We run goods-to-person warehouses and need a low driverless robot that drives under a storage rack, lifts it and carries it to a picking station.
It works indoors on dry concrete, among people, on racks and docks we already own.

1. Volume is 1,000 a year. Parts and assembly should cost no more than 9,000 dollars each.
2. Racks are 1 m square, with a flat underside 320 mm above the floor and four corner legs 750 mm clear apart both ways. Lifted feet must clear the floor by 20 mm, ramps included.
3. A loaded rack weighs up to 600 kg. Its centre of mass, once lifted, is up to 1,200 mm above the floor and 100 mm off centre.
4. Raising takes 3 s at most, and the load stays up without power.
5. The robot must change direction under a lifted rack while the rack keeps its heading: a quarter turn in 3 s.
6. Speed is 2.2 m/s empty and 1.8 m/s loaded, on floors with friction of 0.45 or more. Routes include 5 % ramps and threshold plates 10 mm high with edges bevelled 1 in 4, sometimes met askew.
7. It must meet ISO 3691-4, with personnel protection to PL d, also for someone lying on the floor.
8. It reads our floor codes, and the code under the middle of each rack.
9. It charges itself at our docks: two sprung pins side by side, 46 mm apart, 85 mm above the floor, 54.8 V and 20 A.
10. Our fixtures screw to the top with four M12 on the main axes and four M8 between them, all on a 500 mm circle.
11. One charge lasts 8 hours. The robot weighs no more than 150 kg.
12. If its main battery dies under a rack, one person must be able to lower the load and push the robot out.

## Design

The racks set the envelope. Legs 750 apart put their inner corners 530 mm from the rack's centre, and the whole robot must turn inside that circle. I settle on 950 long and 642 wide over the safety edges. The furthest corner then sweeps 489 mm, and 54 mm remain on each side when driving in. Lowered height is 291, under racks at 320. A stroke of 60 brings the top to 351, so the feet rise 31.

**Two wheels and four castors on an uneven floor**

To turn on the spot, two driven wheels sit in the middle with castors at the corners. On a rigid frame, a 10 mm threshold under the castors would lift the driven wheels.

Sprung driven wheels are the usual cure. Robot and load weigh 735 kg, so a stop at 1.2 m/s² takes 0.88 kN, and at a friction of 0.45 the wheels must carry 2.0 kN. The empty robot weighs only 1.3 kN. Springs that strong would lift it off its castors.

So I hinge the chassis over the axle, and the payload itself loads the wheels. The lift frame rests on pivots 205 ahead of the axle and on swing links 215 behind it. Of a 5.9 kN payload, 3.0 kN goes forward and 2.9 kN back. The front castors stand 335 ahead and the rear ones 325 behind, so the wheels receive 3.0 x 130/335 + 2.9 x 110/325 = 2.1 kN. With the robot's own share that is about 2.7 kN. The links let the frame follow without locking the hinge.

A 5 % ramp asks 2.9 degrees of the hinge and a threshold 3.5, so its stop is at 3.7. The front castors share a rocking beam. A threshold under one of them asks 10/390, or 1.47 degrees, and the beam has 1.5.

**Driving, and stopping a tall rack**

Each 160 mm wheel has a 750 W servo and a 10:1 reducer: 2.39 x 10 x 0.92 = 22 N m rated, 66 peak. Climbing 5 % takes 0.36 kN, plus about 0.11 kN of rolling drag, or 19 N m a wheel. At 3,000 rpm the wheels run 2.5 m/s.

The rack limits braking. With its centre 100 mm ahead, it stands only 105 mm behind the front pivots and 1,032 above them. Counting the lift's own 60 kg or so, the links are unloaded at about 1.2 m/s². Beyond that only the rear half's weight holds the rack, up to an estimated 1.5. Every stop is therefore a watched ramp of at most 1.2. With 0.12 s of response, that takes 1.57 m from 1.8 m/s and 2.28 m from 2.2. The protective fields are 1.9 and 2.5 m.

A 5 % slope down adds 0.49 m/s², which would take a stop of 1.2 past the 1.5. So a stop that begins at 1.3 m/s or less, going ahead, is a ramp of 0.7. With the slope it comes to 1.19, and from 1.3 m/s it takes 1.36 m. The route map holds a loaded robot to 1.2 m/s from 2 m before a descent to its foot, so that a slight overspeed doesn't call up the harder stop, and to 0.4 over thresholds, where one wheel may have to stop it. Both wheels carry about 2.2 kN in such a stop. Even with half of that, one wheel grips 0.5 kN, and the stop asks 735 x 0.7 = 0.51 kN, of which rolling drag gives 0.11.

A safety scanner in the nose looks out 228 mm above the floor, over someone lying down, so a safety-rated ultrasonic sensor at 172 watches just as far ahead, in a cone that reaches the robot's full width about 1 m out. Closer in, someone lying before a corner goes unseen as the robot starts. So does someone within about 1.6 m before a carried rack's leg, as the legs reach 500 mm from the middle. More ultrasonic heads must watch these places; their number and price are to be worked out. A second scanner behind would allow fast reversing, but it is a costly part. The price aim decides against it, and the robot creeps astern at 0.1 m/s, but never with a rack up, whose rear legs would pass outside the safety edge. It turns round beneath the rack instead and drives out nose first.

**Lifting round an open middle**

Both code cameras want the robot's centre, one looking up and one down. A single central screw would stand in their way. A scissor lift starting at 10 degrees would need 6.3/tan 10° = 36 kN of thrust.

I use two 25 x 5 ball screws, 75 mm before and behind the centre. Two 60-tooth gears of module 2.5 mesh at exactly that 150 mm spacing. They turn opposite ways, so one screw is left-handed. Payload, carrier and plate need 6.3 kN. A 400 W servo gives 1.27 x 4 x 2.5 = 12.7 N m at the screws, which is 11 kN at 70 % efficiency. It lifts at 25 mm/s, and its brake holds the load through gears, with no belt between. Four posts push the carrier round the load's centre, and four 25 mm rods guide it.

The carrier holds a slewing ring with 174 outside teeth, driven by a 20-tooth pinion. A 600 kg rack 1 m square has an inertia of about 100 kg m², so 1.5 rad/s² asks 150 N m. The drive gives 1.27 x 40 x 8.7 x 0.77 = 340. At 51 degrees/s, a quarter turn takes about 2.4 s. No cable enters the plate.

The plate is 884 by 540. That width just holds the fixture circle: the 36 mm counterbores reach 268 from the axis, with the edge at 270. The plate is 15 mm thick round the ring and 10 at the rim, so that a rack bearing on its ends doesn't prise the ring's screws.

**Making a thousand a year**

The chassis halves, lift frame and carrier are sand-cast A356, then milled. The front half alone has two castor pockets, a tunnel for the rocker and 17 tapped bosses for equipment. In a weldment each would be a piece to cut, hold and weld, and still to mill. Die-casting tools this large would not pay at this volume. Casting asks for 1.5 to 2 degrees of draft, 3 mm of stock on machined faces, and ribs that feed the thick places.

Cheeks, hinge arms and links are laser-cut from 20 mm S355 and faced to 19, because plate thickness varies more than the 0.4 mm of end play allows. The eight hinge, pivot and link joints share one pin and one bush, which serves the price. The rocker is ductile iron. Covers are moulded ABS, whose leaning walls provide draft. Brackets are bent 2 mm sheet.

Motors, reducers, ball screws, slewing ring, castors, drives and safety devices are bought.

**Cables, assembly, service**

A 48 V, 27 Ah pack sits in the rear half and the servo drives in front, so power and signals cross the axle. They cross near the hinge in slack bows, tied to rails on the cheeks. The carrier's leads hang in loops that flex with the stroke.

Rocker and drives go into the front half, then the rear half is pinned on. The lift is built and trued on a bench, then held by two pivots and two links. The remaining electronics, the battery and the safety edges follow, then the pre-wired covers, scanner, wheels, dish and plate. The battery lifts straight out once plate and rear cover are off.

A standby battery feeds two hold-to-run buttons. One frees the wheel brakes, the other the lift's, and the load sinks against the motor's shorted windings.

**The check**

- Cost: not costed; to be priced before release. Shared pins, sand casting and the single scanner serve it.
- Rack fit: met, with 29 mm overhead, 54 at each side and 41 when turning. The feet clear a level floor by 31, but at a ramp's foot only by about 20, after 9 for the slope and 2 for the plate's sag. That leaves no margin, so it is to be tested, and a longer stroke worked out.
- Load: lifting force met, 11 kN for 6.3. In a stop with the load ahead, the front screw may see 12 kN if the guides take no share. That, and the castings' strength, are to be worked out, then tested.
- Raising: met, 2.4 s at full speed, leaving 0.6 to start and stop, held by the brake.
- Quarter turn: met by calculation, 2.4 s of 3.
- Speeds: to be tested on the level, and missed when loaded over thresholds, at 0.4 m/s, and down ramps, at 1.2. The buyer is yet to say whether the routes bear that. A level loaded stop asks an estimated friction of 0.41 over both wheels together, against 0.45. With the load to one side the lighter wheel may slip first, so its grip is to be worked out and stopping tested.
- Thresholds: straight on, met as bevelled: pushing up the front castors takes 3.1/4 + 0.11 = 0.9 kN, and the wheels grip 1.2. Askew, to be tested: only the front castors rock, so a rear castor raised alone unloads one drive wheel, and may lift it when the load is to one side. A loaded robot therefore creeps over thresholds at 0.4 m/s. By calculation one wheel can stop it from there, but its pull also swings the robot; how far is to be worked out. A square edge would stop the 65 mm castors from rest.
- Ramps: climbing met. Stopping a loaded robot on the way down from 1.2 m/s keeps the rear half down by calculation, at 0.7 + 0.49 = 1.19 m/s². It asks the same friction of 0.41 as a level stop of 1.2, so it is to be tested too. It is missed from 1.8, where the slope adds 0.49 to the stop's 1.2, past the 1.5 at which the rear half lifts. The safety controller can't tell a slope, so only the route map keeps the robot to 1.2 m/s there. The map isn't safety-rated, so the controller needs a safe signal for descents, to be proved in the test of conformity. The empty robot's stop from 2.2 there asks 0.23 kN on wheels that carry about 0.6 at rest, and is to be worked out.
- Personnel protection: missed for someone lying close before a front corner or a carried rack's leg. The safety controller, the ultrasonic unit and the scanner are ordered to PL d; the drives' torque-off and the safety edges must be too. Conformity is to be tested.
- Codes: both cameras sit on the centre; reading is to be tested.
- Dock and fixture patterns: met, at 46, 85 and 500 mm. The contacts lie 30 mm inside the safety edge, so I must know how far the docks' pins reach.
- Run time: to be tested. The pack allows 48 x 27/8 = 162 W on average. Rolling loaded at 1.8 m/s alone takes 110 x 1.8 = 198 W, so steady loaded driving would miss the 8 hours. Neither the bay nor the mass limit has room for a larger pack, so more energy would need denser cells that still suit the docks. I ask the buyer: how much of a shift is driven loaded?
- Mass: to be weighed. The 135 kg used above is an early estimate; a rough sum of the parts comes to about 150, right at the limit, so the castings are to be lightened.
- Rescue: to be tested. Lowering should take about 90 s. Once the rack stands, only the lift's own 0.4 kN sinks the plate clear. If that can't turn the motor, which is to be worked out, it needs a hand drive.

**Still to do**

The model below has neither of these yet. No robot is released before 1 is done.

1. Place the added ultrasonic heads, and the safe signal for descents.
2. Settle the pack's cells once the buyer has answered.

design.py (build123d, millimetres) builds the pieces and their assembly, and ends with product, the parts list, where each made piece names the folder of its shop programs. Its other words: bodies: what moves as one, the first standing still; joins: how the copies of a body hold; joints: a tree, each at 0 in the pose drawn; stops: copies that meet at the end of a range; loops: pins that close a linkage; couples: gears, screws, belts and cables; rolls: how it runs on the floor; cables: drawn only; order: each copy with the way it comes from, and how far; show: about six seconds of the product at work; along: threaded on before the wire is fixed; carries: the load of its use; yearly: how many are made in a year; spec: the ratings, loads, sizes and flows of such a product; drives: what moves each axis; tools: tool points with their payload. Part 1 of 5:

FILE: design.py
"""Heavy-duty lifting AMR, 600 kg. The nose points to -x; the robot's left is -y; the axle lies over the origin."""
import functools
import math

from build123d import *


# ---- Shell
BODY_X, BODY_Y, BOW_R, CORNER_R = 458, 311, 570, 100  # plan at the shell's foot
SHELL_Z, SHELL_T, LEAN = 46, 3, 2
SEAM = 4.5  # each shell ends so far from the axle at its foot
SEAM_LEAN = 0.5
SEAM_TOP = 4.2  # above the deck it opens again, as the hinge swings the tower's halves together
JOINT_LINE_X, JOINT_LINE_Z, JOINT_LINE_W, JOINT_LINE_DEEP = 226, 104, 1.2, 0.4  # up each flank of the rear shell
DECK_FRONT, DECK_REAR, SWEEP_FROM, SWEEP_TO = 210, 230, -75, 88
# Shoulder, from the wall up to the deck: half width, then (half length, bow, corner, height) in front and behind
SHOULDER = [(312, (464, 571, 101, 176), (459, 571, 101, 197)),
            (298, (415, 590, 92, 196), (445, 557, 87, 217)),
            (283, (310, 700, 70, DECK_FRONT), (430, 542, 72, DECK_REAR))]
TOWER_Y, TOWER_FRONT, TOWER_KNEE, TOWER_R, TOWER_FOOT, TOWER_LEAN = 243, -308, -118, 286, 170, 1.2
TOWER_TOP, TOWER_MOUTH = 267, 234
NOSE_X, NOSE_Y, NOSE_TOP = -439, 69, 217
WELL_X, WELL_SIZE, WELL_Z, WELL_MOUTH, SCANNER_X = -388.5, (92, 128), 208, (78, 76), -399
ARCH_R, ARCH_BORE, ARCH_Y = 100, 84, 316
ARCH_SHIFT = 3  # the rear shell's bore stands back, to clear the tyre as the hinge swings
FACET_Y, FACET_Z, SLOT_Y, SLOT_Z, SLOT_EYE = 66, 157, 31, 161, (52, 16)
PANEL_TURN, PANEL_Z, PANEL_W, PANEL_H, PANEL_DEEP, BUTTON_PITCH = 15.9, 147, 130, 49, 17, 42
RELIEF_R, RELIEF_DEEP, LIP_R = 55, 3, 1.2  # the scallop under the right panel's middle button; the lip of each recess
BEZEL_Z, BEZEL_W, BEZEL_H, BEZEL_DEEP, BEZEL_BORE, CAMERA_FACE = 106, 46, 42, 15, 16, 24
CUP_X, CUP_Z, CUP_D, CUP_DEEP = -145, 153, 48, 16
STOP_BORE, BUTTON_BORE, POWER_BORE = 22, 16, 19  # IEC 60947 panel cut-outs
FRONT_LIGHT_TURN, FRONT_LIGHT_Z, FRONT_LIGHT_W, FRONT_LIGHT_H = 49, 114, 15, 96
REAR_LIGHT_TURN, REAR_LIGHT_Z, REAR_LIGHT_W, REAR_LIGHT_H = 52, 86, 76, 14
PLUG_TURN, PLUG_Z, PLUG_D = 83, 104, 12
FRONT_LIGHT_SEAT, REAR_LIGHT_SEAT = 82, 72  # light boards, from the corner's centre
LIGHT_BOARD, LIGHT_SCREWS = (112, 16), 52
SETTING = 0.2  # gap round what is set into the shell
TRIM_T, PANEL_T = 2, 3  # walls of what is set in, and the floors that buttons sit in
DECK_SCREW_X, DECK_SCREW_Y, WELL_SCREW_X, WELL_SCREW_Y = 98, 250, -409, 55
SLEEVE_D = 7.5  # a steel sleeve under each shell screw takes its clamping force
REAR_POST_X, REAR_POST_Y, POST_AF, POST_STUD, POST_RELIEF = 256, 146, 14, 12, 2.5
DOCK_Z, DOCK_W, DOCK_H = 85, 96, 44  # window of the charge contacts
BUMPER_Z, BUMPER_H, BUMPER_OUT, BUMPER_END, CAP_L, CAP_HIGH, CAP_LOW = 33, 24, 16, 248, 22, 9, 2
EDGE_TURN, EDGE_Z, EDGE_SOCKET, EDGE_PLUG = 15.5, 34, (10, 22, 13, 1.5), (6.5, 9)  # thread, length and head of the socket in the rim; the plug in the edge's back

# ---- Top plate and dish
PLATE_X, PLATE_Y, PLATE_BOW, PLATE_CORNER, PLATE_TOP, PLATE_RIM = 442, 270, 730, 108, 291, 10
PLATE_T, PLATE_HUB_R, PLATE_HUB_Y = 15, 300, 236  # round the slewing ring it is thicker, so that a rack on its ends doesn't prise the screws
PLATE_Z = PLATE_TOP - PLATE_T
PLATE_MOUTH, FIXTURE_R, PLATE_BOLT_R, PLATE_EDGE = 165, 250, 206, 1
FIXTURE_BIG, FIXTURE_SMALL, PLATE_SINK = (12, 36, 3), (8, 20, 3), (21, 8)  # thread, counterbore, its depth; a fixture's screws end inside the plate
PLATE_DOWEL_HOLE, PLATE_DOWEL_DEEP, PLATE_DOWEL_SLOT = 6.1, 7, 2  # one dowel places the plate; the other clocks it in a radial slot
LABEL_X, LABEL_SIZE, LABEL_DEEP = 320, (60, 90), 2
DISH_R, DISH_THROAT, DISH_TOP, DISH_T, DISH_SCREW_R, DISH_HOLE_Y, DISH_HOLE_D = 163, 93, 271, 2.5, 155, -135, 30

# ---- Wheels
WHEEL_R, WHEEL_W, WHEEL_FACE, HUB_R, WEB_T, WHEEL_BOLT_R = 80, 48, 313, 72, 15, 32
HUB_HOLLOW, WHEEL_PILOT = 61, 40
WHEEL_DOWEL_SEAT, WHEEL_DOWEL_OUT = 5.98, 10  # the dowels are pressed into the hub, and stand so far out of its web
WHEEL_DOWEL_HOLE, WHEEL_DOWEL_DEEP = 6.2, 11  # in the reducer's flange: the pilot centres the wheel, and the dowels only clock it
TYRE_KEYS, TYRE_KEY_W, TYRE_KEY_DEEP = (-12, -36), 4, 1.5  # grooves in the rim that the tread fills
WHEEL_RATIO, REDUCER_NOSE, REDUCER_FLANGE, REDUCER_BOLT_R, REDUCER_BACK = 10, 88, 116, 51, 40

# ---- Chassis
FLOOR_Z, FLOOR_T, RIM_Z, RIM_T, LIP_Z, RIB_Z, RIB_T, PAD_Z, CAST_DRAFT, BLEND = 20, 8, 45, 10, 52, 41, 7, 44, 2, 3
CHASSIS_END, TONGUE_X, TONGUE_Y, FLOOR_EYE, RIB_Y, STOCK = 66, 54, 205, 70, 110, 3
TYRE_RELIEF, TYRE_RELIEF_Y, CROSS_RIB_X = 10, 252, {-1: 190, 1: 221}  # the rear half swings toward the tyres, and ends so much further from them
CASTOR_X, CASTOR_Y, CASTOR_H, CASTOR_R, CASTOR_TRAIL, CASTOR_BOLT = {-1: 335, 1: 325}, 195, 92, 32.5, 18, 29
POCKET_R, POCKET_T, POCKET_TOP, POCKET_SEAT_R = 61, 7, {-1: 120, 1: 103}, 51
POCKET_WEB = (-392, 225, 36)  # its middle and radius
UNIT_BOLT, UNIT_SIZE, UNIT_LIFT = 39, 90, {-1: 0, 1: 15}  # what stands on a castor pocket
FOOT_SCREWS, FOOT_DOWELS, FOOT_FROM, FOOT_TO = (85, 115, 185), (100, 168), 72, 198
FOOT_THREAD, FOOT_SINK, DOWEL_DEEP, STRUT_T = 20, 11, 13, 18
REST_X, REST_Y, REST_R = 100, 284, 8  # upside down on the mill, each half stands on two rests and its two pockets
FLOOR_HOLD_DOWNS = {-1: [(-100, 212), (-388, 132)], 1: [(160, 198), (385, 134)]}  # and is screwed down through these, on each side

# ---- Rocker
# The front castors share a beam that rocks about the middle, so the front half stands on three points and both drive wheels stay down
ROCKER_Z, ROCKER_SWING, ROCKER_T, ROCKER_HUB_R, ROCKER_HUB_L = 43, 1.5, 24, 21, 50  # a sill of 10 under one castor asks 1.47 degrees
ROCKER_PAD, ROCKER_TOP, ROCKER_SINK = 78, 106, 8.5
ROCKER_BACK, ROCKER_KNEE, ROCKER_NECK, ROCKER_BELLY = 62, 76, 135, [(0, 24), (96, 30)]  # its back is level to the knee, and climbs to the neck
ROCKER_FLARE, ROCKER_FLARE_W = 142, 60  # from here each neck widens to so much at its pad
AXLE_L, AXLE_FLATS, AXLE_BOLT, AXLE_THREAD = 98, 16, 38, 16  # its ends are milled flat, and sit in a slot
TUNNEL_W, TUNNEL_GAP, SADDLE_TOP, SADDLE, SADDLE_ARMS, HUB_ROOM_W, HUB_ROOM_Z = 40, 6, 76, (68, 76), (124, 42), 62, 66
SADDLE_R, SADDLE_ARMS_R = 8, 18  # their corners; the turn reducer swings past the arms' as the hinge works

# ---- Hinge and links
CHEEK_Y, HINGE_Z, HINGE_SWING, EYE_R = 250, 168, 3.7, 24  # a ramp of 5 % asks 2.9 degrees, a sill of 10 asks 3.5
CHEEK_T, CHEEK_PLATE = 19, 20  # cheeks, arms and links are faced on both sides, from plate that comes 19.4 to 21.3 thick
PIVOT_X, LINK_X, LINK_Z = -205, 215, 78  # the load stands on these: far enough out for a stop with a tall rack, near enough for the wheels' grip
BUSH_BORE, BUSH_D, BUSH_FLANGE, BUSH_LIP, END_PLAY = 25.05, 28, 35, 1.5, 0.4  # ISO 3547 flanged bush; its bore as pressed into an H7 seat
PIVOT_BUSH_L, GUIDE_BUSH_L = 16.5, 21.5
PIN_D, PIN_SEAT, PIN_SPIGOT, PIN_HEAD, PIN_HEAD_T, PIN_SINK = 24.98, 25, 8, 36, 3, 16
STOP_X, STOP_HOLE = 50, 31.5  # a pin in this hole ends the hinge's swing
RAIL_X, RAIL_Z, RAIL_AF, RAIL_L, RAIL_STUD = -58, 117, 10, 120, 10  # the harness is tied to it
TIE_POST = (-281, -126)  # a third rail stands here, for the leads that come down from the carrier
LUG_Y = CHEEK_Y - CHEEK_T / 2 - BUSH_LIP - END_PLAY
ARM_Y = LUG_Y - CHEEK_T / 2

# ---- Lift
# Two ball screws, geared together, push at four points round the load's centre
STROKE, OVERRUN, LEAD, LIFT_GEAR = 60, 1, 5, 4
MODULE, BACKLASH, GEAR_TEETH, LIFT_PINION_TEETH, GEAR_Z, GEAR_T = 2.5, 0.15, 60, 24, 212, 12
GEAR_BORE, GEAR_WINDOW_D, GEAR_WINDOW_R = 14, 30, 44
SCREW_X = MODULE * GEAR_TEETH / 2
LIFT_MOTOR_X = SCREW_X + MODULE * (GEAR_TEETH + LIFT_PINION_TEETH) / 2
FRAME_TOP, FRAME_T, BEAM_Z, BEAM_T, GUIDE_Z, LUG_Z = 202, 10, 152, 18, 102, 149
FRAME_FRONT, FRAME_REAR, FRAME_Y, FRAME_WAIST, FRONT_BEAM_X, REAR_BEAM_X, SIDE_BEAM_Y = -182, 226, 204, 148, -166, 128, 134
ROD_X, ROD_Y, ROD_D, ROD_L, ROD_SEAT, ROD_DEEP = 124, 92, 25, 196, 25.02, 30  # their screws lie inside the slewing ring, under the dish
ROD_RUN = 24.94  # ground so far under the bushes' bore that four rods run in two castings bored within 0.025
SCREW_D, SCREW_Z, NUT_Z = 25, 45, 48
NUT_D, NUT_L, NUT_FLANGE, NUT_FLATS, NUT_FLANGE_T, NUT_BOLT_R = 40, 51, 62, 48, 10, 25.5  # DIN 69051-5 nut 25 x 5, with six plain holes
BEARING_D, BEARING_BORE, BEARING_W, CAP_T, CAP_D, CAP_BOLT_R = 47, 20, 14, 4, 76, 30  # 7204
YOKE_T, YOKE_W, PUSH_Y, PUSH_D, PUSH_DEEP = 25, 72, 98, 20, 4
MOTOR_PLATE, MOTOR_PLATE_T, MOTOR_SLOT_X, MOTOR_SLOT_Y, MOTOR_SLOT = (72, 104), 6, 21, 43, 2
SWITCH_X, SWITCH_BOLT_X, SWITCH_BOLT_Y, SWITCH_PAD_Z, SWITCH_D = 124, 141, 28, 161, 12
SWITCH_GAP, SWITCH_SLOT, SWITCH_EARLY = 1.5, 6, 2  # each is set in its slot to meet the yoke's edge so far before the stroke's end
YOKE_Z = NUT_Z + NUT_FLANGE_T
SWITCH_Z = (YOKE_Z + SWITCH_EARLY, YOKE_Z + YOKE_T + STROKE - SWITCH_EARLY)
HOUSING_Z = NUT_Z + NUT_L + STROKE + OVERRUN
SOCKET_Z = FRAME_TOP + BUSH_LIP + OVERRUN

# ---- Carrier and turntable
CARRIER_R, CARRIER_WALL, CARRIER_Z, CARRIER_TOP, SKIRT_Z, GUARD_Z, LOBE_R = 229, 6, 239, 251, 212, 272, 53
UNDER_Z, POST_PAD_Z, TROUGH_Z, RING_SEAT_Z, SPIGOT_Z, SPIGOT_IN, RING_PAD_R = 234, 214, 248, 251, 254, 142, 196
RING_BORE, RING_RACE, RING_H, RING_BOLT_R = 166, 190, 22, 178
RING_THREAD = 13  # the outer ring's threads are blind, as the home switch reads its underside
HOME, HOME_GAP = (-198, -64), 1  # the home switch hangs in front of the lift frame, where its lead drops clear of the gears
RING_TEETH, PINION_TEETH, TURN_GEAR = 174, 20, 40
PINION_R = MODULE * (RING_TEETH + PINION_TEETH) / 2
PINION_TURN = 7 * 360 / RING_TEETH  # it stands seven teeth to the right of the nose, so that its motor lies across the middle
PINION_H, PINION_HUB, PINION_HUB_D, PINION_BORE_L, PINION_SINK, PINION_GAP = 32, 12, 36, 27, 30, 1  # it ends that gap under its guard
GUARD_GAP, GUARD_EYE, GUARD_HOLE = 2, 16, 4.2  # the pinion's guard: its gap to the rim and the ring's teeth, its holes for the pinion's screw and for its own
GUARD_POST_R, GUARD_POST_H, GUARD_STUD, GUARD_SEAT = 38, 25, 6, 8
EYE_D, EYE_BOLT_R, EYE_DOWEL_Y, EYE_Z, EYE_SINK, CAMERA_H = 52, 33, 42, 243, 4.5, 16  # the upward camera's hole and seat

# ---- Bought motors (flange, pilot, bolt circle, screw, shaft, its length, body length)
BIG_SERVO = (80, 70, 90, 6, 19, 30, 140)
SMALL_SERVO = (60, 50, 70, 5, 14, 25, 119)
# Their right-angle reducers (flange, pilot, bolt circle, screw, shaft, the flange's corner radius, flange to motor axis, elbow, output axis to motor face)
LIFT_REDUCER = (60, 50, 70, 5, GEAR_BORE, 6, 85, 60, 56)
TURN_REDUCER = (90, 68, 80, 6, 22, 45, 127, 80, 70)
KEYS = {14: (5, 9, 5), 22: (6, 13.5, 8)}  # by shaft: the DIN 6885 key's width, its top from the axis, and the DIN 332 end thread
CLAMP_Z, CLAMP_OFF, BEVEL_D = 13, 4, 20  # the screw of a reducer's input hub; the shaft that its bevel stage turns

# ---- Electrics
BATTERY_X, BATTERY_SIZE, BATTERY_EAR, BATTERY_BOLT_Y = 318, (172, 244, 170), 9, 110  # pack and screws lie clear of the carrier, the lift frame and its motor
BATTERY_POWER_X, BATTERY_CAN_X, BATTERY_PLUG_Z, BATTERY_CHARGE_Z = 27, -18, 144, 114  # its sockets
INSULATOR_D, INSULATOR_T = 9, 2  # they keep the pack's case off the chassis
SPEAKER, SPEAKER_BOLT, GRILLE_D, GRILLE_PITCH = (112, -160), 27, 7, 10.5
DRIVE_X, DRIVE_Y, DRIVE_SIZE, DRIVE_BOLT = -190, 200, (130, 40, 100), 28
DRIVE_ROWS, DRIVE_COLUMN, DRIVE_TOP_X = (22, 52, 82), 10, -55  # its sockets
STANDBY, STANDBY_SIZE, STANDBY_BOLT, STANDBY_PLUGS = (108, 166), (50, 70, 66), 43, {"in": (12, 14), "out": (-12, 8)}  # the battery that frees the brakes
RANGE_UNIT, RANGE_UNIT_SIZE, RANGE_UNIT_BOLT, RANGE_UNIT_PLUGS = (-200, 138), (125, 40, 80), 70, {"head": -26, "outputs": -48}
CONTACTOR_X, CONTACTOR_Y, CONTACTOR_BOLT = 160, 272, 36
TRAY_X, TRAY_Z, TRAY_SIZE, TRAY_LIP, TRAY_BOLT, BOARD_LIFT, BOARD_T = -355, 78, 134, 14, (50, 28), 45, 1.6
CONTROL_BOARD, CONTROL_BOLT, COMPUTER_SIZE, SAFETY_H = 114, 52, (84, 88, 38), 32
COVER_SOCKETS, COVER_SOCKET = {-1: (-326, 0, NOSE_TOP), 1: (300, 225, DECK_REAR)}, (24, 72, 16)  # all leads of a cover end in one socket under its roof
COVER_PLUGS = (-24, -8, 8, 24)
# Where each plug or terminal stands on its board or unit
CONTROL_PLUGS = {"left drive": (49, -35), "lift sensors": (49, -19), "battery": (49, -3), "home": (49, 12), "right drive": (49, 28),
                 "supply": (39, 49), "rear cover": (25, 49), "front cover": (3, 49), "safety": (35, -49), "computer": (17, -49), "speaker": (2, -49)}
POWER_PLUGS = {"battery plus": (32, 10), "battery minus": (8, 25), "contactor in": (32, -24), "contactor out": (11, -27), "converter": (-2, 39), "precharge": (-20, -40),
               "left minus": (-37, -25), "left plus": (-37, -9), "right plus": (-37, 9), "right minus": (-37, 25)}
SAFETY_PLUGS = {"left drive": (22, -30), "front edge": (0, -30), "right drive": (22, -10), "rear edge": (22, 10), "contactor": (22, 30),
                "range": (0, 0), "front cover": (-22, 10), "scanner": (-22, 30), "board": (0, 30)}
SHEET_T, BEND_R = 2, 2.5
BRIDGE_X, BRIDGE_TOP, BRIDGE_Y, BRIDGE_W, BRIDGE_FOOT_Y, BRIDGE_BOLT_X = -395, 145, 72, 52, 88, 15
SCANNER_Z, SCANNER_BOLT, CRADLE_Y, CRADLE_W = 152, 20, 36, 56
SCANNER_PLUG_X, SCANNER_PLUG_Y = 35.5, 7
GANTRY_Y, GANTRY_TOP, GANTRY_W, GANTRY_BOLT_X, GANTRY_BOLT_Y = 33, 128, 60, 18, 48
DOCK_X, DOCK_SIZE, DOCK_PITCH, DOCK_BOLT_Y, CONTACT_D, CONTACT_T, CONTACT_L = 424, (34, 124, 62), 46, 53, 32, 4, 26
DOCK_SLOT, DOCK_WALL, DOCK_SINK, DOCK_SINK_D = 20, 14, 38, 14  # studs, nuts and lugs lie sunk in the block's back
THIN_NUT_H, LUG_T, LUG_L, WASHER_T = 4, 1, 20, 1.6

CLEAR = {2.2: 2.4, 3: 3.4, 4: 4.5, 5: 5.5, 6: 6.6, 8: 9, 10: 11}
SINK = {3: 7, 4: 8, 5: 10, 6: 11, 8: 15, 10: 18}
PITCH = {3: 0.5, 4: 0.7, 5: 0.8, 6: 1, 8: 1.25, 10: 1.5, 12: 1.75}
LEAD_IN = 0.5
UP, DOWN = (0, 0, 1), (0, 0, -1)
ON_TOP = (Align.CENTER, Align.CENTER, Align.MIN)
SIDES = (-1, 1)


# ================================================================ Helpers

def tan(degrees):
    return math.tan(math.radians(degrees))


def circle_of(r, count, start=0.0, centre=(0, 0)):
    turns = [math.radians(start + 360 * k / count) for k in range(count)]
    return [(centre[0] + r * math.cos(t), centre[1] + r * math.sin(t)) for t in turns]


def corners(dx, dy, centre=(0, 0)):
    return [(centre[0] + i * dx, centre[1] + j * dy) for i in SIDES for j in SIDES]


def at(points, z):
    return [(x, y, z) for x, y in points]


def level(z):
    return Plane.XY.offset(z)


def facing(point, out=UP):
    """A place whose z axis points along out."""
    return Location(Plane(point, x_dir=(0, 1, 0) if abs(out[0]) > 0.9 else (1, 0, 0), z_dir=out))


def turned(profile):
    """A solid of revolution about z from (radius, z) points."""
    with BuildPart() as p:
        with BuildSketch(Plane.XZ):
            with BuildLine():
                Polyline(*profile, close=True)
            make_face()
        revolve(axis=Axis.Z)
    return p.part


def sink(points, out, steps):
    """Cuts a stepped hole at each point of the part being built. steps: (diameter, depth) from the face inward."""
    tool = turned([(0, 0), *((d / 2, -depth) for d, depth in steps), (0, -steps[-1][1])])
    with Locations(*[facing(point, out) for point in points]):
        add(tool, mode=Mode.SUBTRACT)


def drilled(points, d, depth, out=UP):
    sink(points, out, [(d, 0), (d, depth)])


def counterbored(points, d, depth, big, deep, out=UP):
    sink(points, out, [(big, 0), (big, deep), (d, deep), (d, depth)])


def tapped(points, d, depth, out=UP):
    """A blind thread, with the tap drill three pitches deeper."""
    core = round(d - PITCH[d], 1)
    sink(points, out, [(d, 0), (d, depth), (core, depth), (core, depth + 3 * PITCH[d])])


def seated(points, d, depth, out=UP, through=False):
    """A reamed or bored seat with its lead-in."""
    end = [(d, depth - LEAD_IN), (d + 2 * LEAD_IN, depth)] if through else [(d, depth)]
    sink(points, out, [(d + 2 * LEAD_IN, 0), (d, LEAD_IN), *end])


def bosses(points, r, z0, z1, draft=CAST_DRAFT):
    """Round bosses from z0 that narrow to r at z1."""
    with Locations(*at(points, 0)):
        add(turned([(0, z0), (r + abs(z1 - z0) * tan(draft), z0), (r, z1), (0, z1)]))


def footed(sketch, root, tip):
    """A cast rib, pad or boss, blended into the floor at root."""
    way = math.copysign(1, tip - root)
    foot = Face(sketch.wire().offset_2d(BLEND + 1))
    add([drafted(sketch, root - way, tip), drafted(foot, root - way, root + way * (BLEND + 0.5), 45)])


def cast_bosses(points, r, root, tip):
    for point in points:
        footed(disc(r + (abs(tip - root) + 1) * tan(CAST_DRAFT), point), root, tip)


def faced(sketch, z, out=UP, reach=STOCK + 4):
    """Takes the stock off a cast pad, down to z."""
    add(drafted(sketch, z, z + out[2] * reach, 0), mode=Mode.SUBTRACT)


def block(w, d, z0, z1, r=2, centre=(0, 0)):
    return drafted(rounded(w, d, r, centre), z0, z1, 0)


def post(d, z0, z1, centre=(0, 0)):
    return drafted(disc(d / 2, centre), z0, z1, 0)


def drafted(sketch, z0, z1, draft=CAST_DRAFT):
    """A sketch at z0, drawn to z1 and narrowing on the way."""
    face = sketch.face()
    with BuildPart() as p:
        extrude(face if face.normal_at().Z > 0 else -face, amount=abs(z1 - z0), taper=draft)
        if z1 < z0:
            mirror(about=Plane.XY, mode=Mode.REPLACE)
    return Pos(0, 0, z0) * p.part


def rounded(w, h, r, centre=(0, 0), turn=0):
    with BuildSketch() as s:
        with Locations(centre):
            if 2 * r < min(w, h):
                RectangleRounded(w, h, r, rotation=turn)
            else:
                Circle(r)
    return s.sketch


def disc(r, centre=(0, 0)):
    return rounded(2 * r, 2 * r, r, centre)


def rib(a, b, t=RIB_T):
    """The outline of a rib from a to b."""
    a, b = Vector(a), Vector(b)
    return rounded((b - a).length + t, t, t / 3, (a + b) / 2, math.degrees(math.atan2(b.Y - a.Y, b.X - a.X)))


def outline(points):
    """A polygon of (x, y, corner radius) points, anticlockwise."""
    with BuildSketch() as s:
        Polygon(*[point[:2] for point in points], align=None)
        for x, y, r in points:
            if r:
                fillet(s.vertices().sort_by_distance((x, y, 0))[0], r)
    return s.sketch


def bowed(half_x, half_y, bow, corner):
    """A plan with straight sides, bowed ends and round corners."""
    x = half_x - bow + math.sqrt(bow ** 2 - half_y ** 2)
    with BuildSketch() as s:
        with BuildLine():
            for end in SIDES:
                ThreePointArc((end * x, -end * half_y), (end * half_x, 0), (end * x, end * half_y))
                Line((end * x, end * half_y), (-end * x, end * half_y))
        make_face()
        fillet(s.vertices(), corner)
    return s.sketch


def corner_centre(half_x, half_y, bow, corner):
    return half_x - bow + math.sqrt((bow - corner) ** 2 - (half_y - corner) ** 2), half_y - corner


def leaning(z):
    """How far the wall has leant in at that height."""
    return (z - SHELL_Z) * tan(LEAN)


def wall(inset, z0, z1):
    """All that lies inside the leaning wall, less inset, between two heights."""
    i = inset + leaning(z0)
    return drafted(bowed(BODY_X - i, BODY_Y - i, BOW_R - i, CORNER_R - i), z0, z1, LEAN)


CORNER_X, CORNER_Y = corner_centre(BODY_X, BODY_Y, BOW_R, CORNER_R)


# ================================================================ Shell

def shoulder_line(half_y, front, rear, inset=0.0, drop=0.0):
    """One line round the shoulder, as its edges in front, its sweep on each side, and its edges behind."""
    y, ends = half_y - inset, []
    for end, (half_x, bow, corner, z), x in ((-1, front, SWEEP_FROM), (1, rear, SWEEP_TO)):
        half_x, bow, corner, z = half_x - inset, bow - inset, corner - inset, z - drop
        cx, cy = corner_centre(half_x, y, bow, corner)
        turn = math.asin(cy / (bow - corner))
        place = lambda a, side: (end * (cx + corner * math.cos(a)), side * (cy + corner * math.sin(a)), z)
        a, b, c = math.pi / 2, (turn + math.pi / 2) / 2, turn
        ends.append([Edge.make_line((x, end * -y, z), place(a, -end)),
                     Edge.make_three_point_arc(place(a, -end), place(b, -end), place(c, -end)),
                     Edge.make_three_point_arc(place(c, -end), (end * half_x, 0, z), place(c, end)),
                     Edge.make_three_point_arc(place(c, end), place(b, end), place(a, end)),
                     Edge.make_line(place(a, end), (x, end * y, z))])
    low, high, third = front[3] - drop, rear[3] - drop, (SWEEP_TO - SWEEP_FROM) / 3
    sweeps = [Edge.make_bezier(*[(SWEEP_FROM + k * third, side * y, (low, high)[k // 2]) for k in range(4)]) for side in SIDES]
    return ends[0], sweeps, ends[1]


def roof(inset=0.0, drop=0.0):
    """All that lies under the shoulder and the deck."""
    lines = [shoulder_line(*row, inset, drop) for row in SHOULDER]
    half_y, front, rear = SHOULDER[0]
    lines.insert(0, shoulder_line(half_y + 8, (front[0] + 8, front[1] + 8, front[2] + 8, 0), (rear[0] + 8, rear[1] + 8, rear[2] + 8, 0)))
    wires = [Wire([*front, sweeps[0], *rear, sweeps[1]]) for front, sweeps, rear in lines]
    front, sweeps, rear = lines[-1]
    decks = [Face(Wire([*edges, Edge.make_line(edges[-1] @ 1, edges[0] @ 0)])) for edges in (front, rear)]
    faces = [Face(wires[0]), *Shell.make_loft(wires[:2], True).faces(), *Shell.make_loft(wires[1:]).faces(),
             *decks, Face.make_surface_from_curves(*sweeps)]
    return Solid(Shell(faces)).fix()


def tower_plan(inset):
    """The tower round the lift, and the nose that runs from it to the scanner."""
    back = math.sqrt(TOWER_R ** 2 - TOWER_Y ** 2)
    with BuildSketch() as s:
        with BuildLine():
            Polyline((back, TOWER_Y), (TOWER_KNEE, TOWER_Y), (NOSE_X, NOSE_Y), (NOSE_X, -NOSE_Y), (TOWER_KNEE, -TOWER_Y), (back, -TOWER_Y))
            ThreePointArc((back, -TOWER_Y), (TOWER_R, 0), (back, TOWER_Y))
        make_face()
        fillet(s.vertices(), 12)
        if inset:
            offset(amount=-inset)
    return s.sketch


def ahead_of_tower(inset, z):
    """The room above z in front of the tower."""
    x = TOWER_FRONT + inset
    with BuildPart() as p:
        with BuildSketch(Plane.XZ):
            Polygon((-500, z), (x, z), (x + 100 * tan(TOWER_LEAN), z + 100), (-500, z + 100), align=None)
        extrude(amount=TOWER_Y, both=True)
    return p.part


SLOT_BACK = NOSE_X + 4.2  # inside of the wall behind the slot


def on_axle(side):
    return facing((0, 0, WHEEL_R), (0, side, 0))


@functools.cache
def skin():
    """Both shells as one solid: wall, shoulder, deck, tower, nose with its well, and wheel arches."""
    with BuildPart() as p:
        add(wall(0, SHELL_Z, TOWER_TOP))
        add(roof(), mode=Mode.INTERSECT)
        add(drafted(tower_plan(0), TOWER_FOOT, TOWER_TOP, TOWER_LEAN) - ahead_of_tower(0, NOSE_TOP))
        add(drafted(rounded(*WELL_SIZE, 8, (WELL_X, 0)), NOSE_TOP, WELL_Z), mode=Mode.SUBTRACT)
        with BuildSketch(level(WHEEL_R)):
            with BuildLine():
                ThreePointArc((ARCH_R, ARCH_Y - 11), (ARCH_R - 3.5, ARCH_Y - 3), (ARCH_R - 11, ARCH_Y))
                Polyline((ARCH_R - 11, ARCH_Y), (ARCH_BORE - 2, ARCH_Y - 1), (ARCH_BORE - 2, ARCH_Y - 20), (ARCH_R, ARCH_Y - 20), (ARCH_R, ARCH_Y - 11))
            make_face()
            mirror(about=Plane.XZ)
        revolve(axis=Axis((0, 0, WHEEL_R), (0, 1, 0)))
        split(bisect_by=level(SHELL_Z))
    return p.part


@functools.cache
def room():
    """What the shells enclose."""
    with BuildPart() as p:
        add(wall(SHELL_T, SHELL_Z - 1, TOWER_TOP))
        add(roof(1.2, SHELL_T), mode=Mode.INTERSECT)
        add(drafted(tower_plan(SHELL_T), TOWER_FOOT, TOWER_TOP - SHELL_T, TOWER_LEAN) - ahead_of_tower(SHELL_T - 0.6, NOSE_TOP - SHELL_T))
        add(drafted(rounded(WELL_SIZE[0] + 26, WELL_SIZE[1] + 6, 11, (WELL_X - 10, 0)), NOSE_TOP, WELL_Z - SHELL_T), mode=Mode.SUBTRACT)
        add(drafted(rounded(40, 2 * (SLOT_Y + SHELL_T), 3, (SLOT_BACK - 20, 0)), WELL_Z, SLOT_Z - SHELL_T, 1), mode=Mode.SUBTRACT)
    return p.part


def arch_hollow(side):
    """The inside of a wheel arch."""
    r = ARCH_R - SHELL_T
    with BuildPart() as p:
        with BuildSketch(Plane.XZ):
            with BuildLine():
                ThreePointArc((r, ARCH_Y - 11), (r - 2.6, ARCH_Y - 5.4), (r - 8, ARCH_Y - 3.3))
                Polyline((r - 8, ARCH_Y - 3.3), (0, ARCH_Y + 1), (0, ARCH_Y - 16), (r + 0.2, ARCH_Y - 16), (r, ARCH_Y - 11))
            make_face()
        revolve(axis=Axis.Z)
    return on_axle(side) * p.part


def beyond_seam(end):
    """All that lies past the shell's open end."""
    top = TOWER_TOP + 100
    x = lambda z: end * (SEAM - (z - SHELL_Z) * tan(SEAM_LEAN))
    with BuildPart() as p:
        with BuildSketch(Plane.XZ):
            with BuildLine():
                Polyline((x(-50), -50), (x(top), top), (-end * 600, top), (-end * 600, -50), close=True)
            make_face()
        extrude(amount=500, both=True)
    return p.part


def seam_flare(end):
    """What a shell gives up at its open end, above the deck."""
    x = SEAM - (DECK_REAR + 2 - SHELL_Z) * tan(SEAM_LEAN)
    with BuildPart() as p:
        with BuildSketch(Plane.XZ):
            with BuildLine():
                Polyline((0, DECK_REAR + 2), (end * x, DECK_REAR + 2), (end * SEAM_TOP, TOWER_TOP + 1), (0, TOWER_TOP + 1), close=True)
            make_face()
        extrude(amount=TOWER_Y + 1, both=True)
    return p.part


# Places of what is set into the wall: z points outward, y up, and the origin lies on the axis of the wall's curve.
def looking(x, y, z, turn):
    return Location(Plane((x, y, z), x_dir=(-math.sin(math.radians(turn)), math.cos(math.radians(turn)), 0),
                          z_dir=(math.cos(math.radians(turn)), math.sin(math.radians(turn)), 0)))


PANEL_AT = {side: looking(BOW_R - BODY_X, 0, PANEL_Z, 180 - side * PANEL_TURN) for side in SIDES}
BEZEL_AT = looking(BOW_R - BODY_X, 0, BEZEL_Z, 180)
CUP_AT = {side: looking(CUP_X, 0, CUP_Z, side * 90) for side in SIDES}
FRONT_LIGHT_AT = {side: looking(-CORNER_X, side * CORNER_Y, FRONT_LIGHT_Z, 180 - side * FRONT_LIGHT_TURN) for side in SIDES}
REAR_LIGHT_AT = {side: looking(CORNER_X, side * CORNER_Y, REAR_LIGHT_Z, side * REAR_LIGHT_TURN) for side in SIDES}
PLUG_AT = {side: looking(CORNER_X, side * CORNER_Y, PLUG_Z, side * PLUG_TURN) for side in SIDES}
DOCK_AT = looking(BODY_X - BOW_R, 0, DOCK_Z, 0)
# Windows: the wall's radius, height above the floor, then width, height, corner radius and the depth of a scallop, if there is one
PANEL = (BOW_R, PANEL_Z, PANEL_W, PANEL_H, 8)
RIGHT_PANEL = (*PANEL, RELIEF_DEEP)
BEZEL = (BOW_R, BEZEL_Z, BEZEL_W, BEZEL_H, 7)
CUP = (BODY_Y, CUP_Z, CUP_D, CUP_D, CUP_D / 2)
FRONT_LIGHT = (CORNER_R, FRONT_LIGHT_Z, FRONT_LIGHT_W, FRONT_LIGHT_H, FRONT_LIGHT_W / 2 - 0.5)
REAR_LIGHT = (CORNER_R, REAR_LIGHT_Z, REAR_LIGHT_W, REAR_LIGHT_H, REAR_LIGHT_H / 2 - 0.5)
PLUG = (CORNER_R, PLUG_Z, PLUG_D, PLUG_D, PLUG_D / 2 - 0.1)
DOCK = (BOW_R, DOCK_Z, DOCK_W, DOCK_H, 8)
WINDOWS = {-1: [(BEZEL_AT, BEZEL), (PANEL_AT[-1], PANEL), (PANEL_AT[1], RIGHT_PANEL), *((where[side], size) for where, size in ((CUP_AT, CUP), (FRONT_LIGHT_AT, FRONT_LIGHT)) for side in SIDES)],
           1: [(DOCK_AT, DOCK), *((where[side], size) for where, size in ((REAR_LIGHT_AT, REAR_LIGHT), (PLUG_AT, PLUG)) for side in SIDES)]}
DECK_SCREWS = {-1: [(-DECK_SCREW_X, side * DECK_SCREW_Y, DECK_FRONT) for side in SIDES] + [(WELL_SCREW_X, side * WELL_SCREW_Y, WELL_Z) for side in SIDES],
               1: [(x, side * y, DECK_REAR) for x, y in ((DECK_SCREW_X, DECK_SCREW_Y), (REAR_POST_X, REAR_POST_Y)) for side in SIDES]}
SLOT_EYE_Z = SLOT_Z + 3 + SLOT_EYE[1] / 2


def window_outline(size, grow, stretch=0):
    """stretch: how much wider it is on one side."""
    _, _, w, h, r, *scallops = size
    with BuildSketch() as s:
        for deep in scallops:
            add(disc(RELIEF_R + grow, (stretch / 2, RELIEF_R - h / 2 - deep)))
            split(bisect_by=Plane.XZ)
        add(rounded(w + abs(stretch) + 2 * grow, h + 2 * grow, r + grow, (stretch / 2, 0)))
        if scallops:
            fillet(s.vertices().sort_by_distance((stretch / 2, -h / 2, 0))[:2], RELIEF_R / 2 - grow)
    return s.sketch


def window(size, grow, z0, z1, draft=0):
    return drafted(window_outline(size, grow), z0, z1, draft)


def slide_way(place):
    """The axis, x or y, along which a window's slide leaves the mould."""
    out = Plane(place).z_dir
    return Vector(round(out.X / math.sqrt(2)), round(out.Y / math.sqrt(2)), 0)


def opening(place, size, reach=16):
    """A window through the wall."""
    # One edge is bevelled along the slide's way
    way, draft = slide_way(place), reach * tan(1)
    shift = reach * way.dot(Plane(place).x_dir) / way.dot(Plane(place).z_dir)
    inner = math.sqrt((skin_at(size) - SHELL_T) ** 2 - (size[2] / 2) ** 2) - 0.3
    with BuildPart() as p:
        for z, sketch in ((inner, window_outline(size, 0)), (inner + reach, window_outline(size, draft, shift))):
            with BuildSketch(Plane(Location((0, 0, z), (-LEAN, 0, 0)))):
                add(sketch)
        loft(ruled=True)
    return place * p.part


def carrier_plan(inset):
    """The carrier's outline, with the lobe for the pinion."""
    big, small, blend = CARRIER_R - inset, LOBE_R - inset, 12 + inset
    x = ((small + blend) ** 2 - (big + blend) ** 2 - PINION_R ** 2) / (2 * PINION_R)
    centre, lobe = Vector(x, math.sqrt((big + blend) ** 2 - x ** 2)), Vector(-PINION_R, 0)
    a, b = centre.normalized() * big, lobe + (centre - lobe).normalized() * small
    with BuildSketch() as s:
        with BuildLine():
            ThreePointArc((a.X, -a.Y), (big, 0), a)
            RadiusArc(a, b, blend)
            ThreePointArc(b, (-PINION_R - small, 0), (b.X, -b.Y))
            RadiusArc((b.X, -b.Y), (a.X, -a.Y), blend)
        make_face()
    return s.sketch.rotate(Axis.Z, -PINION_TURN)


def shell_blank(end):
    """A shell before it is hollowed: its half of the skin with every opening."""
    with BuildPart() as p:
        add(skin())
        add([beyond_seam(end), seam_flare(end)], mode=Mode.SUBTRACT)
        add(drafted(carrier_plan(CARRIER_R - TOWER_MOUTH), TOWER_TOP - 8, TOWER_TOP + 1, 0), mode=Mode.SUBTRACT)
        add([Pos(ARCH_SHIFT * (end > 0), 0) * on_axle(side) * turned([(0, 290), (ARCH_BORE, 290), (ARCH_BORE, 330), (0, 330)]) for side in SIDES], mode=Mode.SUBTRACT)
        add([opening(place, size) for place, size in WINDOWS[end]], mode=Mode.SUBTRACT)
        for x, y, z in DECK_SCREWS[end]:
            drilled([(x, y, z + 1)], SLEEVE_D - 0.08, 6)
        if end > 0:
            add(block(JOINT_LINE_W, 3 * BODY_Y, JOINT_LINE_Z, DECK_REAR, 0.1, (JOINT_LINE_X, 0)) - wall(JOINT_LINE_DEEP, SHELL_Z, TOWER_TOP), mode=Mode.SUBTRACT)
        else:
            add(drafted(rounded(*WELL_MOUTH, 4, (SCANNER_X + 7, 0)), WELL_Z - 6, WELL_Z + 1, 0), mode=Mode.SUBTRACT)
            facet = drafted(rounded(60, 2 * FACET_Y, 1, (NOSE_X - 32, 0)), WELL_Z, FACET_Z, 1) - wall(1, FACET_Z - 5, NOSE_TOP)
            add(facet, mode=Mode.SUBTRACT)
            add(drafted(rounded(40, 2 * SLOT_Y, 1, (NOSE_X - 19.6, 0)), WELL_Z, SLOT_Z, 1), mode=Mode.SUBTRACT)
            add(looking(0, 0, SLOT_EYE_Z, 180) * block(*SLOT_EYE, -SLOT_BACK - 3, -NOSE_X + 3, 4), mode=Mode.SUBTRACT)
    return p.part


def make_front_shell():
    with BuildPart() as p:
        add(shell_blank(-1))
        add([room(), *map(arch_hollow, SIDES)], mode=Mode.SUBTRACT)
    return p.part


def make_rear_shell():
    with BuildPart() as p:
        add(shell_blank(1))
        add([room(), *map(arch_hollow, SIDES)], mode=Mode.SUBTRACT)
    return p.part


def behind(size, inset):
    """What lies more than inset behind the skin at a window, in that window's frame."""
    radius, z = size[:2]
    r = lambda y: radius - inset - leaning(z + y)
    with BuildPart() as p:
        if radius == BODY_Y:
            with BuildSketch(Plane.YZ):
                Polygon((-100, 0), (100, 0), (100, r(100)), (-100, r(-100)), align=None)
            extrude(amount=100, both=True)
        else:
            add(Rot(-90, 0, 0) * turned([(0, -100), (r(-100), -100), (r(100), 100), (0, 100)]))
    return p.part


def skin_at(size):
    return size[0] - leaning(size[1])


def flange(size, w, h, r):
    """The rim by which a part is bonded to the inside of the wall."""
    return (drafted(rounded(w, h, r), size[0] - 45, size[0], 0) & behind(size, SHELL_T)) - behind(size, SHELL_T + TRIM_T)


def recess(size, deep, holes):
    """A dished panel that fills a window from behind; holes: (x, diameter) in its floor."""
    face, (w, h, r) = skin_at(size), size[2:5]
    with BuildPart() as p:
        add(window(size, -SETTING, face - 9, face + 3) & behind(size, 0))
        add(behind(size, SHELL_T + 1), mode=Mode.SUBTRACT)
        add(window(size, -SETTING, face + 3, face - deep - PANEL_T, 1.5) & behind(size, SHELL_T + 0.5))
        add(flange(size, w + 10, h + 10, r + 5))
        add(window(size, -SETTING - TRIM_T, face + 3, face - deep, 1.5), mode=Mode.SUBTRACT)
        rim = max((f for f in p.faces() if f.inner_wires()), key=lambda f: f.bounding_box().max.Z)
        fillet(rim.inner_wires()[0].edges(), LIP_R)
        for x, d in holes:
            drilled([(x, 0, face - deep)], d + 0.3, PANEL_T + 1)
    return p.part


def make_stop_panel():
    return recess(PANEL, PANEL_DEEP, [(-BUTTON_PITCH, BUTTON_BORE), (0, STOP_BORE), (BUTTON_PITCH, POWER_BORE)])


def make_button_panel():
    return recess(RIGHT_PANEL, PANEL_DEEP, [(-BUTTON_PITCH, POWER_BORE), (0, BUTTON_BORE), (BUTTON_PITCH, BUTTON_BORE)])


def make_camera_bezel():
    return recess(BEZEL, BEZEL_DEEP, [(0, BEZEL_BORE)])


def make_stop_cup():
    return recess(CUP, CUP_DEEP, [(0, STOP_BORE)])


def lens_hollow(size):
    face = skin_at(size)
    return window(size, -SETTING - TRIM_T, face - 20, face + 5, 1) & behind(size, TRIM_T - 0.5)

def light_guide(size, seat, screws):
    """A hollow lens that stands 0.5 proud of the wall, with two bosses for its light board."""
    face, upright = skin_at(size), size[3] > size[2]
    span = (size[2] + 10, 2 * LIGHT_SCREWS + 9) if upright else (2 * LIGHT_SCREWS + 9, size[3] + 10)
    with BuildPart() as p:
        add((window(size, -SETTING, face - 14, face + 5, 1) & behind(size, -0.5)) - behind(size, SHELL_T + 1))
        add(flange(size, *span, 5))
        add(lens_hollow(size), mode=Mode.SUBTRACT)
        for x, y in screws:
            add(Pos(x, y) * turned([(0, seat), (2.5, seat), (2.5 + 30 * tan(1), seat + 30), (0, seat + 30)]) & behind(size, SHELL_T + 1))
        sink(at(screws, seat), DOWN, [(1.8, 0), (1.65, 5.8)])
    return p.part


FRONT_LIGHT_SCREWS = [(0, side * LIGHT_SCREWS) for side in SIDES]
REAR_LIGHT_SCREWS = [(side * LIGHT_SCREWS, 0) for side in SIDES]


def make_front_light_guide():
    return light_guide(FRONT_LIGHT, FRONT_LIGHT_SEAT, FRONT_LIGHT_SCREWS)


def make_rear_light_guide():
    return light_guide(REAR_LIGHT, REAR_LIGHT_SEAT, REAR_LIGHT_SCREWS)


# Where each safety edge plugs into the rim, square to its leaning face
EDGE_AT = {end: Rot(0, 0, 90 - 90 * end) * looking(BODY_X - BOW_R, 0, EDGE_Z, EDGE_TURN) * Location((0, 0, BOW_R - leaning(EDGE_Z)), (-LEAN, 0, 0)) for end in SIDES}


def make_bumper():
    """A hollow rubber safety edge round one end; it flattens toward the sides. Pressed on, it plugs itself in."""
    (_, _, head, high), (plug, reach) = EDGE_SOCKET, EDGE_PLUG
    with BuildPart() as p:
        with BuildSketch(level(BUMPER_Z - BUMPER_H / 2)):
            add(bowed(BODY_X + BUMPER_OUT + 1, BODY_Y + 10, BOW_R + BUMPER_OUT, CORNER_R + 20))
        extrude(amount=BUMPER_H)
        fillet(p.edges().filter_by(Axis.Z, reverse=True), 9)
        add(wall(0, FLOOR_Z - 5, RIM_Z + 5), mode=Mode.SUBTRACT)
        add(wall(-6, BUMPER_Z - 6, BUMPER_Z + 6) - wall(-2.5, BUMPER_Z - 7, BUMPER_Z + 7), mode=Mode.SUBTRACT)
        split(bisect_by=Plane.YZ.offset(BUMPER_END))
        add(EDGE_AT[1] * post(head + 4, 1, 8))
        add(EDGE_AT[1] * post(head + 1, -1, high + 0.3), mode=Mode.SUBTRACT)
        add(EDGE_AT[1] * post(plug, high - reach, high + 1))
    return p.part


def make_bumper_end():
    """A wedge that closes the safety edge; z points away from the rim, x away from the bumper."""
    with BuildPart() as p:
        with BuildSketch():
            add(rounded(CAP_L, BUMPER_H - 4, 4))
        extrude(amount=CAP_HIGH, taper=12)
        split(bisect_by=Plane((CAP_L / 2, 0, CAP_LOW), z_dir=(CAP_HIGH - CAP_LOW, 0, CAP_L - 4)), keep=Keep.BOTTOM)
        sink([(0, 0, CAP_HIGH)], UP, [(10, 0), (9, CAP_HIGH - 3), (CLEAR[4], CAP_HIGH - 3), (CLEAR[4], CAP_HIGH)])
    return p.part


# ================================================================ Top plate and dish

PLATE_BOLTS = circle_of(PLATE_BOLT_R, 8)
PLATE_DOWEL_TURN = 22.5
PLATE_DOWELS = circle_of(PLATE_BOLT_R, 2, PLATE_DOWEL_TURN)
DISH_SCREWS = circle_of(DISH_SCREW_R, 4)
DISH_FOOT = CARRIER_TOP + 1  # pressed by a hand, the throat comes down on the carrier


def plate_plan():
    return bowed(PLATE_X, PLATE_Y, PLATE_BOW, PLATE_CORNER)


def plate_hub():
    with BuildSketch() as s:
        Circle(PLATE_HUB_R)
        Rectangle(2 * PLATE_X, 2 * PLATE_HUB_Y, mode=Mode.INTERSECT)
        fillet(s.vertices().filter_by(lambda v: abs(v.Y) > 1), 60)
    return s.sketch


def dowel_slot():
    with BuildSketch() as s:
        with Locations(PLATE_DOWELS[1]):
            SlotCenterToCenter(PLATE_DOWEL_SLOT, PLATE_DOWEL_HOLE, rotation=PLATE_DOWEL_TURN)
    return s.sketch


def make_top_plate():
    with BuildPart() as p:
        with BuildSketch(level(PLATE_TOP)):
            add(plate_plan())
        extrude(amount=-PLATE_RIM)
        chamfer(p.edges().filter_by(Axis.Z, reverse=True), PLATE_EDGE)
        with BuildSketch(level(PLATE_Z)):
            add(plate_hub())
        extrude(amount=PLATE_T - PLATE_RIM)
        drilled([(0, 0, PLATE_TOP)], 2 * PLATE_MOUTH, PLATE_T)
        chamfer(p.edges().filter_by(GeomType.CIRCLE).filter_by(lambda e: abs(e.radius - PLATE_MOUTH) < 0.1), PLATE_EDGE)
        counterbored(at(PLATE_BOLTS, PLATE_TOP), CLEAR[10], PLATE_T, *PLATE_SINK)
        for (d, big, deep), start in ((FIXTURE_BIG, 0), (FIXTURE_SMALL, 45)):
            counterbored(at(circle_of(FIXTURE_R, 4, start), PLATE_TOP), d, PLATE_T, big, deep)
        with BuildSketch(level(PLATE_TOP)):
            add(rounded(*LABEL_SIZE, 3.5, (LABEL_X, 0)))
        extrude(amount=-LABEL_DEEP, mode=Mode.SUBTRACT)
        drilled(at(PLATE_DOWELS[:1], PLATE_Z), PLATE_DOWEL_HOLE, PLATE_DOWEL_DEEP, DOWN)
        with BuildSketch(level(PLATE_Z)):
            add(dowel_slot())
        extrude(amount=PLATE_DOWEL_DEEP, mode=Mode.SUBTRACT)
    return p.part


def make_dish():
    under = DISH_TOP - DISH_T
    with BuildPart() as p:
        with BuildSketch(Plane.XZ) as s:
            Polygon((DISH_THROAT - 0.5, DISH_FOOT), (DISH_THROAT + 1.7, DISH_FOOT), (DISH_THROAT + DISH_T, under), (DISH_R - DISH_T, under),
                    (DISH_R - 2, SPIGOT_Z + 2), (DISH_R, SPIGOT_Z + 2), (DISH_R - 0.4, DISH_TOP), (DISH_THROAT, DISH_TOP), align=None)
            fillet(s.vertices().group_by(Axis.Y)[-1].sort_by(Axis.X)[0], 3)
        revolve(axis=Axis.Z)
        bosses(DISH_SCREWS, 4, under + 0.5, SPIGOT_Z, 1)
        drilled(at(DISH_SCREWS, DISH_TOP), CLEAR[4], DISH_TOP - SPIGOT_Z)
        with BuildSketch(level(DISH_TOP)):
            with Locations((0, DISH_HOLE_Y)):
                Circle(DISH_HOLE_D / 2)
                with Locations((9, -9)):
                    Circle(5)
        extrude(amount=-DISH_T, mode=Mode.SUBTRACT)
    return p.part



FLOOR_TOP = FLOOR_Z + FLOOR_T
CASTORS = [(end * CASTOR_X[end], side * CASTOR_Y) for end in SIDES for side in SIDES]
FOOT_Y = {-1: CHEEK_Y, 1: ARM_Y}
TRAY_BOLTS = corners(*TRAY_BOLT, (TRAY_X, 0))
BRIDGE_BOLTS = corners(BRIDGE_BOLT_X, BRIDGE_FOOT_Y, (BRIDGE_X, 0))
GANTRY_BOLTS = [(side * GANTRY_BOLT_X, GANTRY_BOLT_Y) for side in SIDES]
DRIVE_BOLTS = [(DRIVE_X, side * DRIVE_Y + end * DRIVE_BOLT) for side in SIDES for end in SIDES]
RANGE_UNIT_BOLTS = [(RANGE_UNIT[0] + end * RANGE_UNIT_BOLT, RANGE_UNIT[1]) for end in SIDES]
STANDBY_BOLTS = [(STANDBY[0], STANDBY[1] + side * STANDBY_BOLT) for side in SIDES]
BATTERY_BOLTS = corners(BATTERY_SIZE[0] / 2 + BATTERY_EAR, BATTERY_BOLT_Y, (BATTERY_X, 0))
CONTACTOR_BOLTS = corners(CONTACTOR_BOLT, CONTACTOR_Y, (CONTACTOR_X, 0))
DOCK_BOLTS = [(DOCK_X, side * DOCK_BOLT_Y) for side in SIDES]
SPEAKER_BOLTS = corners(SPEAKER_BOLT, SPEAKER_BOLT, SPEAKER)
GRILLE = [point for ring in range(3) for point in circle_of(ring * GRILLE_PITCH, max(1, 6 * ring), 0, SPEAKER)]
SHELL_POSTS = [point[:2] for point in DECK_SCREWS[1]]
BOSS_R, BOSS_THREAD = 8, 13
CHASSIS_GATE, GATE_STOCK = {-1: (TONGUE_X, 150), 1: (CHASSIS_END, 60)}, 2  # a notch is milled where the runner was
# Tapped bosses of each half: thread, radius and places. The charge block stands on its whole depth
CHASSIS_BOSSES = {-1: [(4, BOSS_R, at(TRAY_BOLTS, TRAY_Z)), (5, BOSS_R, at(BRIDGE_BOLTS + GANTRY_BOLTS + DRIVE_BOLTS + RANGE_UNIT_BOLTS, PAD_Z)), (6, BOSS_R, at([TIE_POST], PAD_Z))],
                  1: [(4, BOSS_R, at(SPEAKER_BOLTS, PAD_Z)), (5, BOSS_R, at(CONTACTOR_BOLTS + STANDBY_BOLTS, PAD_Z)), (6, 9, at(BATTERY_BOLTS, PAD_Z)),
                      (6, DOCK_SIZE[0] / 2 - 1, at(DOCK_BOLTS, PAD_Z)), (8, 11, at(SHELL_POSTS, PAD_Z))]}
ROCKER = (-CASTOR_X[-1], 0)
ROCKER_AT = looking(*ROCKER, 0, 0)  # x runs across the robot, y up, z backward
AXLE_BOLTS = [(ROCKER[0] + end * AXLE_BOLT, 0) for end in SIDES]
AXLE_SEAT_Z, HUB_ROOM_L = ROCKER_Z + AXLE_FLATS / 2, ROCKER_HUB_L + 2 * (BUSH_LIP + END_PLAY)
AXLE_SHOULDER = HUB_ROOM_L / 2 - END_PLAY
# The faced ceiling of each pocket: behind, the castor is screwed to it; in front, it stops the rocker
CEILING_Z = {-1: round(ROCKER_TOP + (CASTOR_Y + ROCKER_PAD / 2) * tan(ROCKER_SWING) + 0.1, 1), 1: CASTOR_H}


def castors(end):
    return [centre for centre in CASTORS if centre[0] * end > 0]


def rests(end):
    return [(end * REST_X, side * REST_Y) for side in SIDES]


def floor_hold_downs(end):
    return [(x, side * y) for x, y in FLOOR_HOLD_DOWNS[end] for side in SIDES]


def castor_bolts(end):
    return [point for centre in castors(end) for point in corners(CASTOR_BOLT, CASTOR_BOLT, centre)]


def unit_bolts(end):
    return [point for centre in castors(end) for point in corners(UNIT_BOLT, UNIT_BOLT, centre)]


def foot_points(end, xs):
    return [(end * x, side * FOOT_Y[end]) for side in SIDES for x in xs]


def foot_pad(end, side, grow=0):
    return rounded(FOOT_TO - FOOT_FROM + 2 * grow, CHEEK_T + 8 + 2 * grow, 5 + grow, (end * (FOOT_FROM + FOOT_TO) / 2, side * FOOT_Y[end]))


def cap_places(end):
    """Where the bumper's ends sit on the leaning rim."""
    lean = math.radians(LEAN)
    return [((end * (BUMPER_END - CAP_L / 2 - 0.5), side * (BODY_Y - leaning(BUMPER_Z)), BUMPER_Z), (0, side * math.cos(lean), math.sin(lean))) for side in SIDES]


def castor_pocket(end):
    """The hollow in which a castor swivels, under its ceiling."""
    seat, cast = CEILING_Z[end], CEILING_Z[end] + 1
    return turned([(0, FLOOR_Z), (POCKET_R, FLOOR_Z), (POCKET_R - (cast - FLOOR_Z) * tan(CAST_DRAFT), cast - 2), (POCKET_R - 5, cast), (POCKET_SEAT_R + 2, cast),
                   (POCKET_SEAT_R, seat - 1), (POCKET_SEAT_R - 0.1, seat - STOCK), (0, seat - STOCK)])


def tunnel(grow):
    """The rocker's way from pocket to pocket, open to the floor; grow: the wall round it."""
    gap, end = TUNNEL_GAP + grow, CASTOR_Y - POCKET_SEAT_R - 3
    half = [(end, FLOOR_Z - 5, 0), (end, ROCKER_TOP + gap, 0), (ROCKER_NECK - gap / 3, ROCKER_TOP + gap, 10), (ROCKER_KNEE - gap / 3, ROCKER_BACK + gap, 10)]
    with BuildPart() as p:
        add(drafted(rounded(TUNNEL_W + 2 * grow, 2 * CASTOR_Y, 1, ROCKER), FLOOR_Z, POCKET_TOP[-1] + 5))
        add(ROCKER_AT * drafted(outline([*half, *((-y, z, r) for y, z, r in half[::-1])]), -TUNNEL_W, TUNNEL_W, 0), mode=Mode.INTERSECT)
    return p.part


def hub_room():
    return rounded(HUB_ROOM_L, HUB_ROOM_W, 9.5, ROCKER)


def axle_slot():
    return rounded(AXLE_L + 16, ROD_D, 7.5, ROCKER)
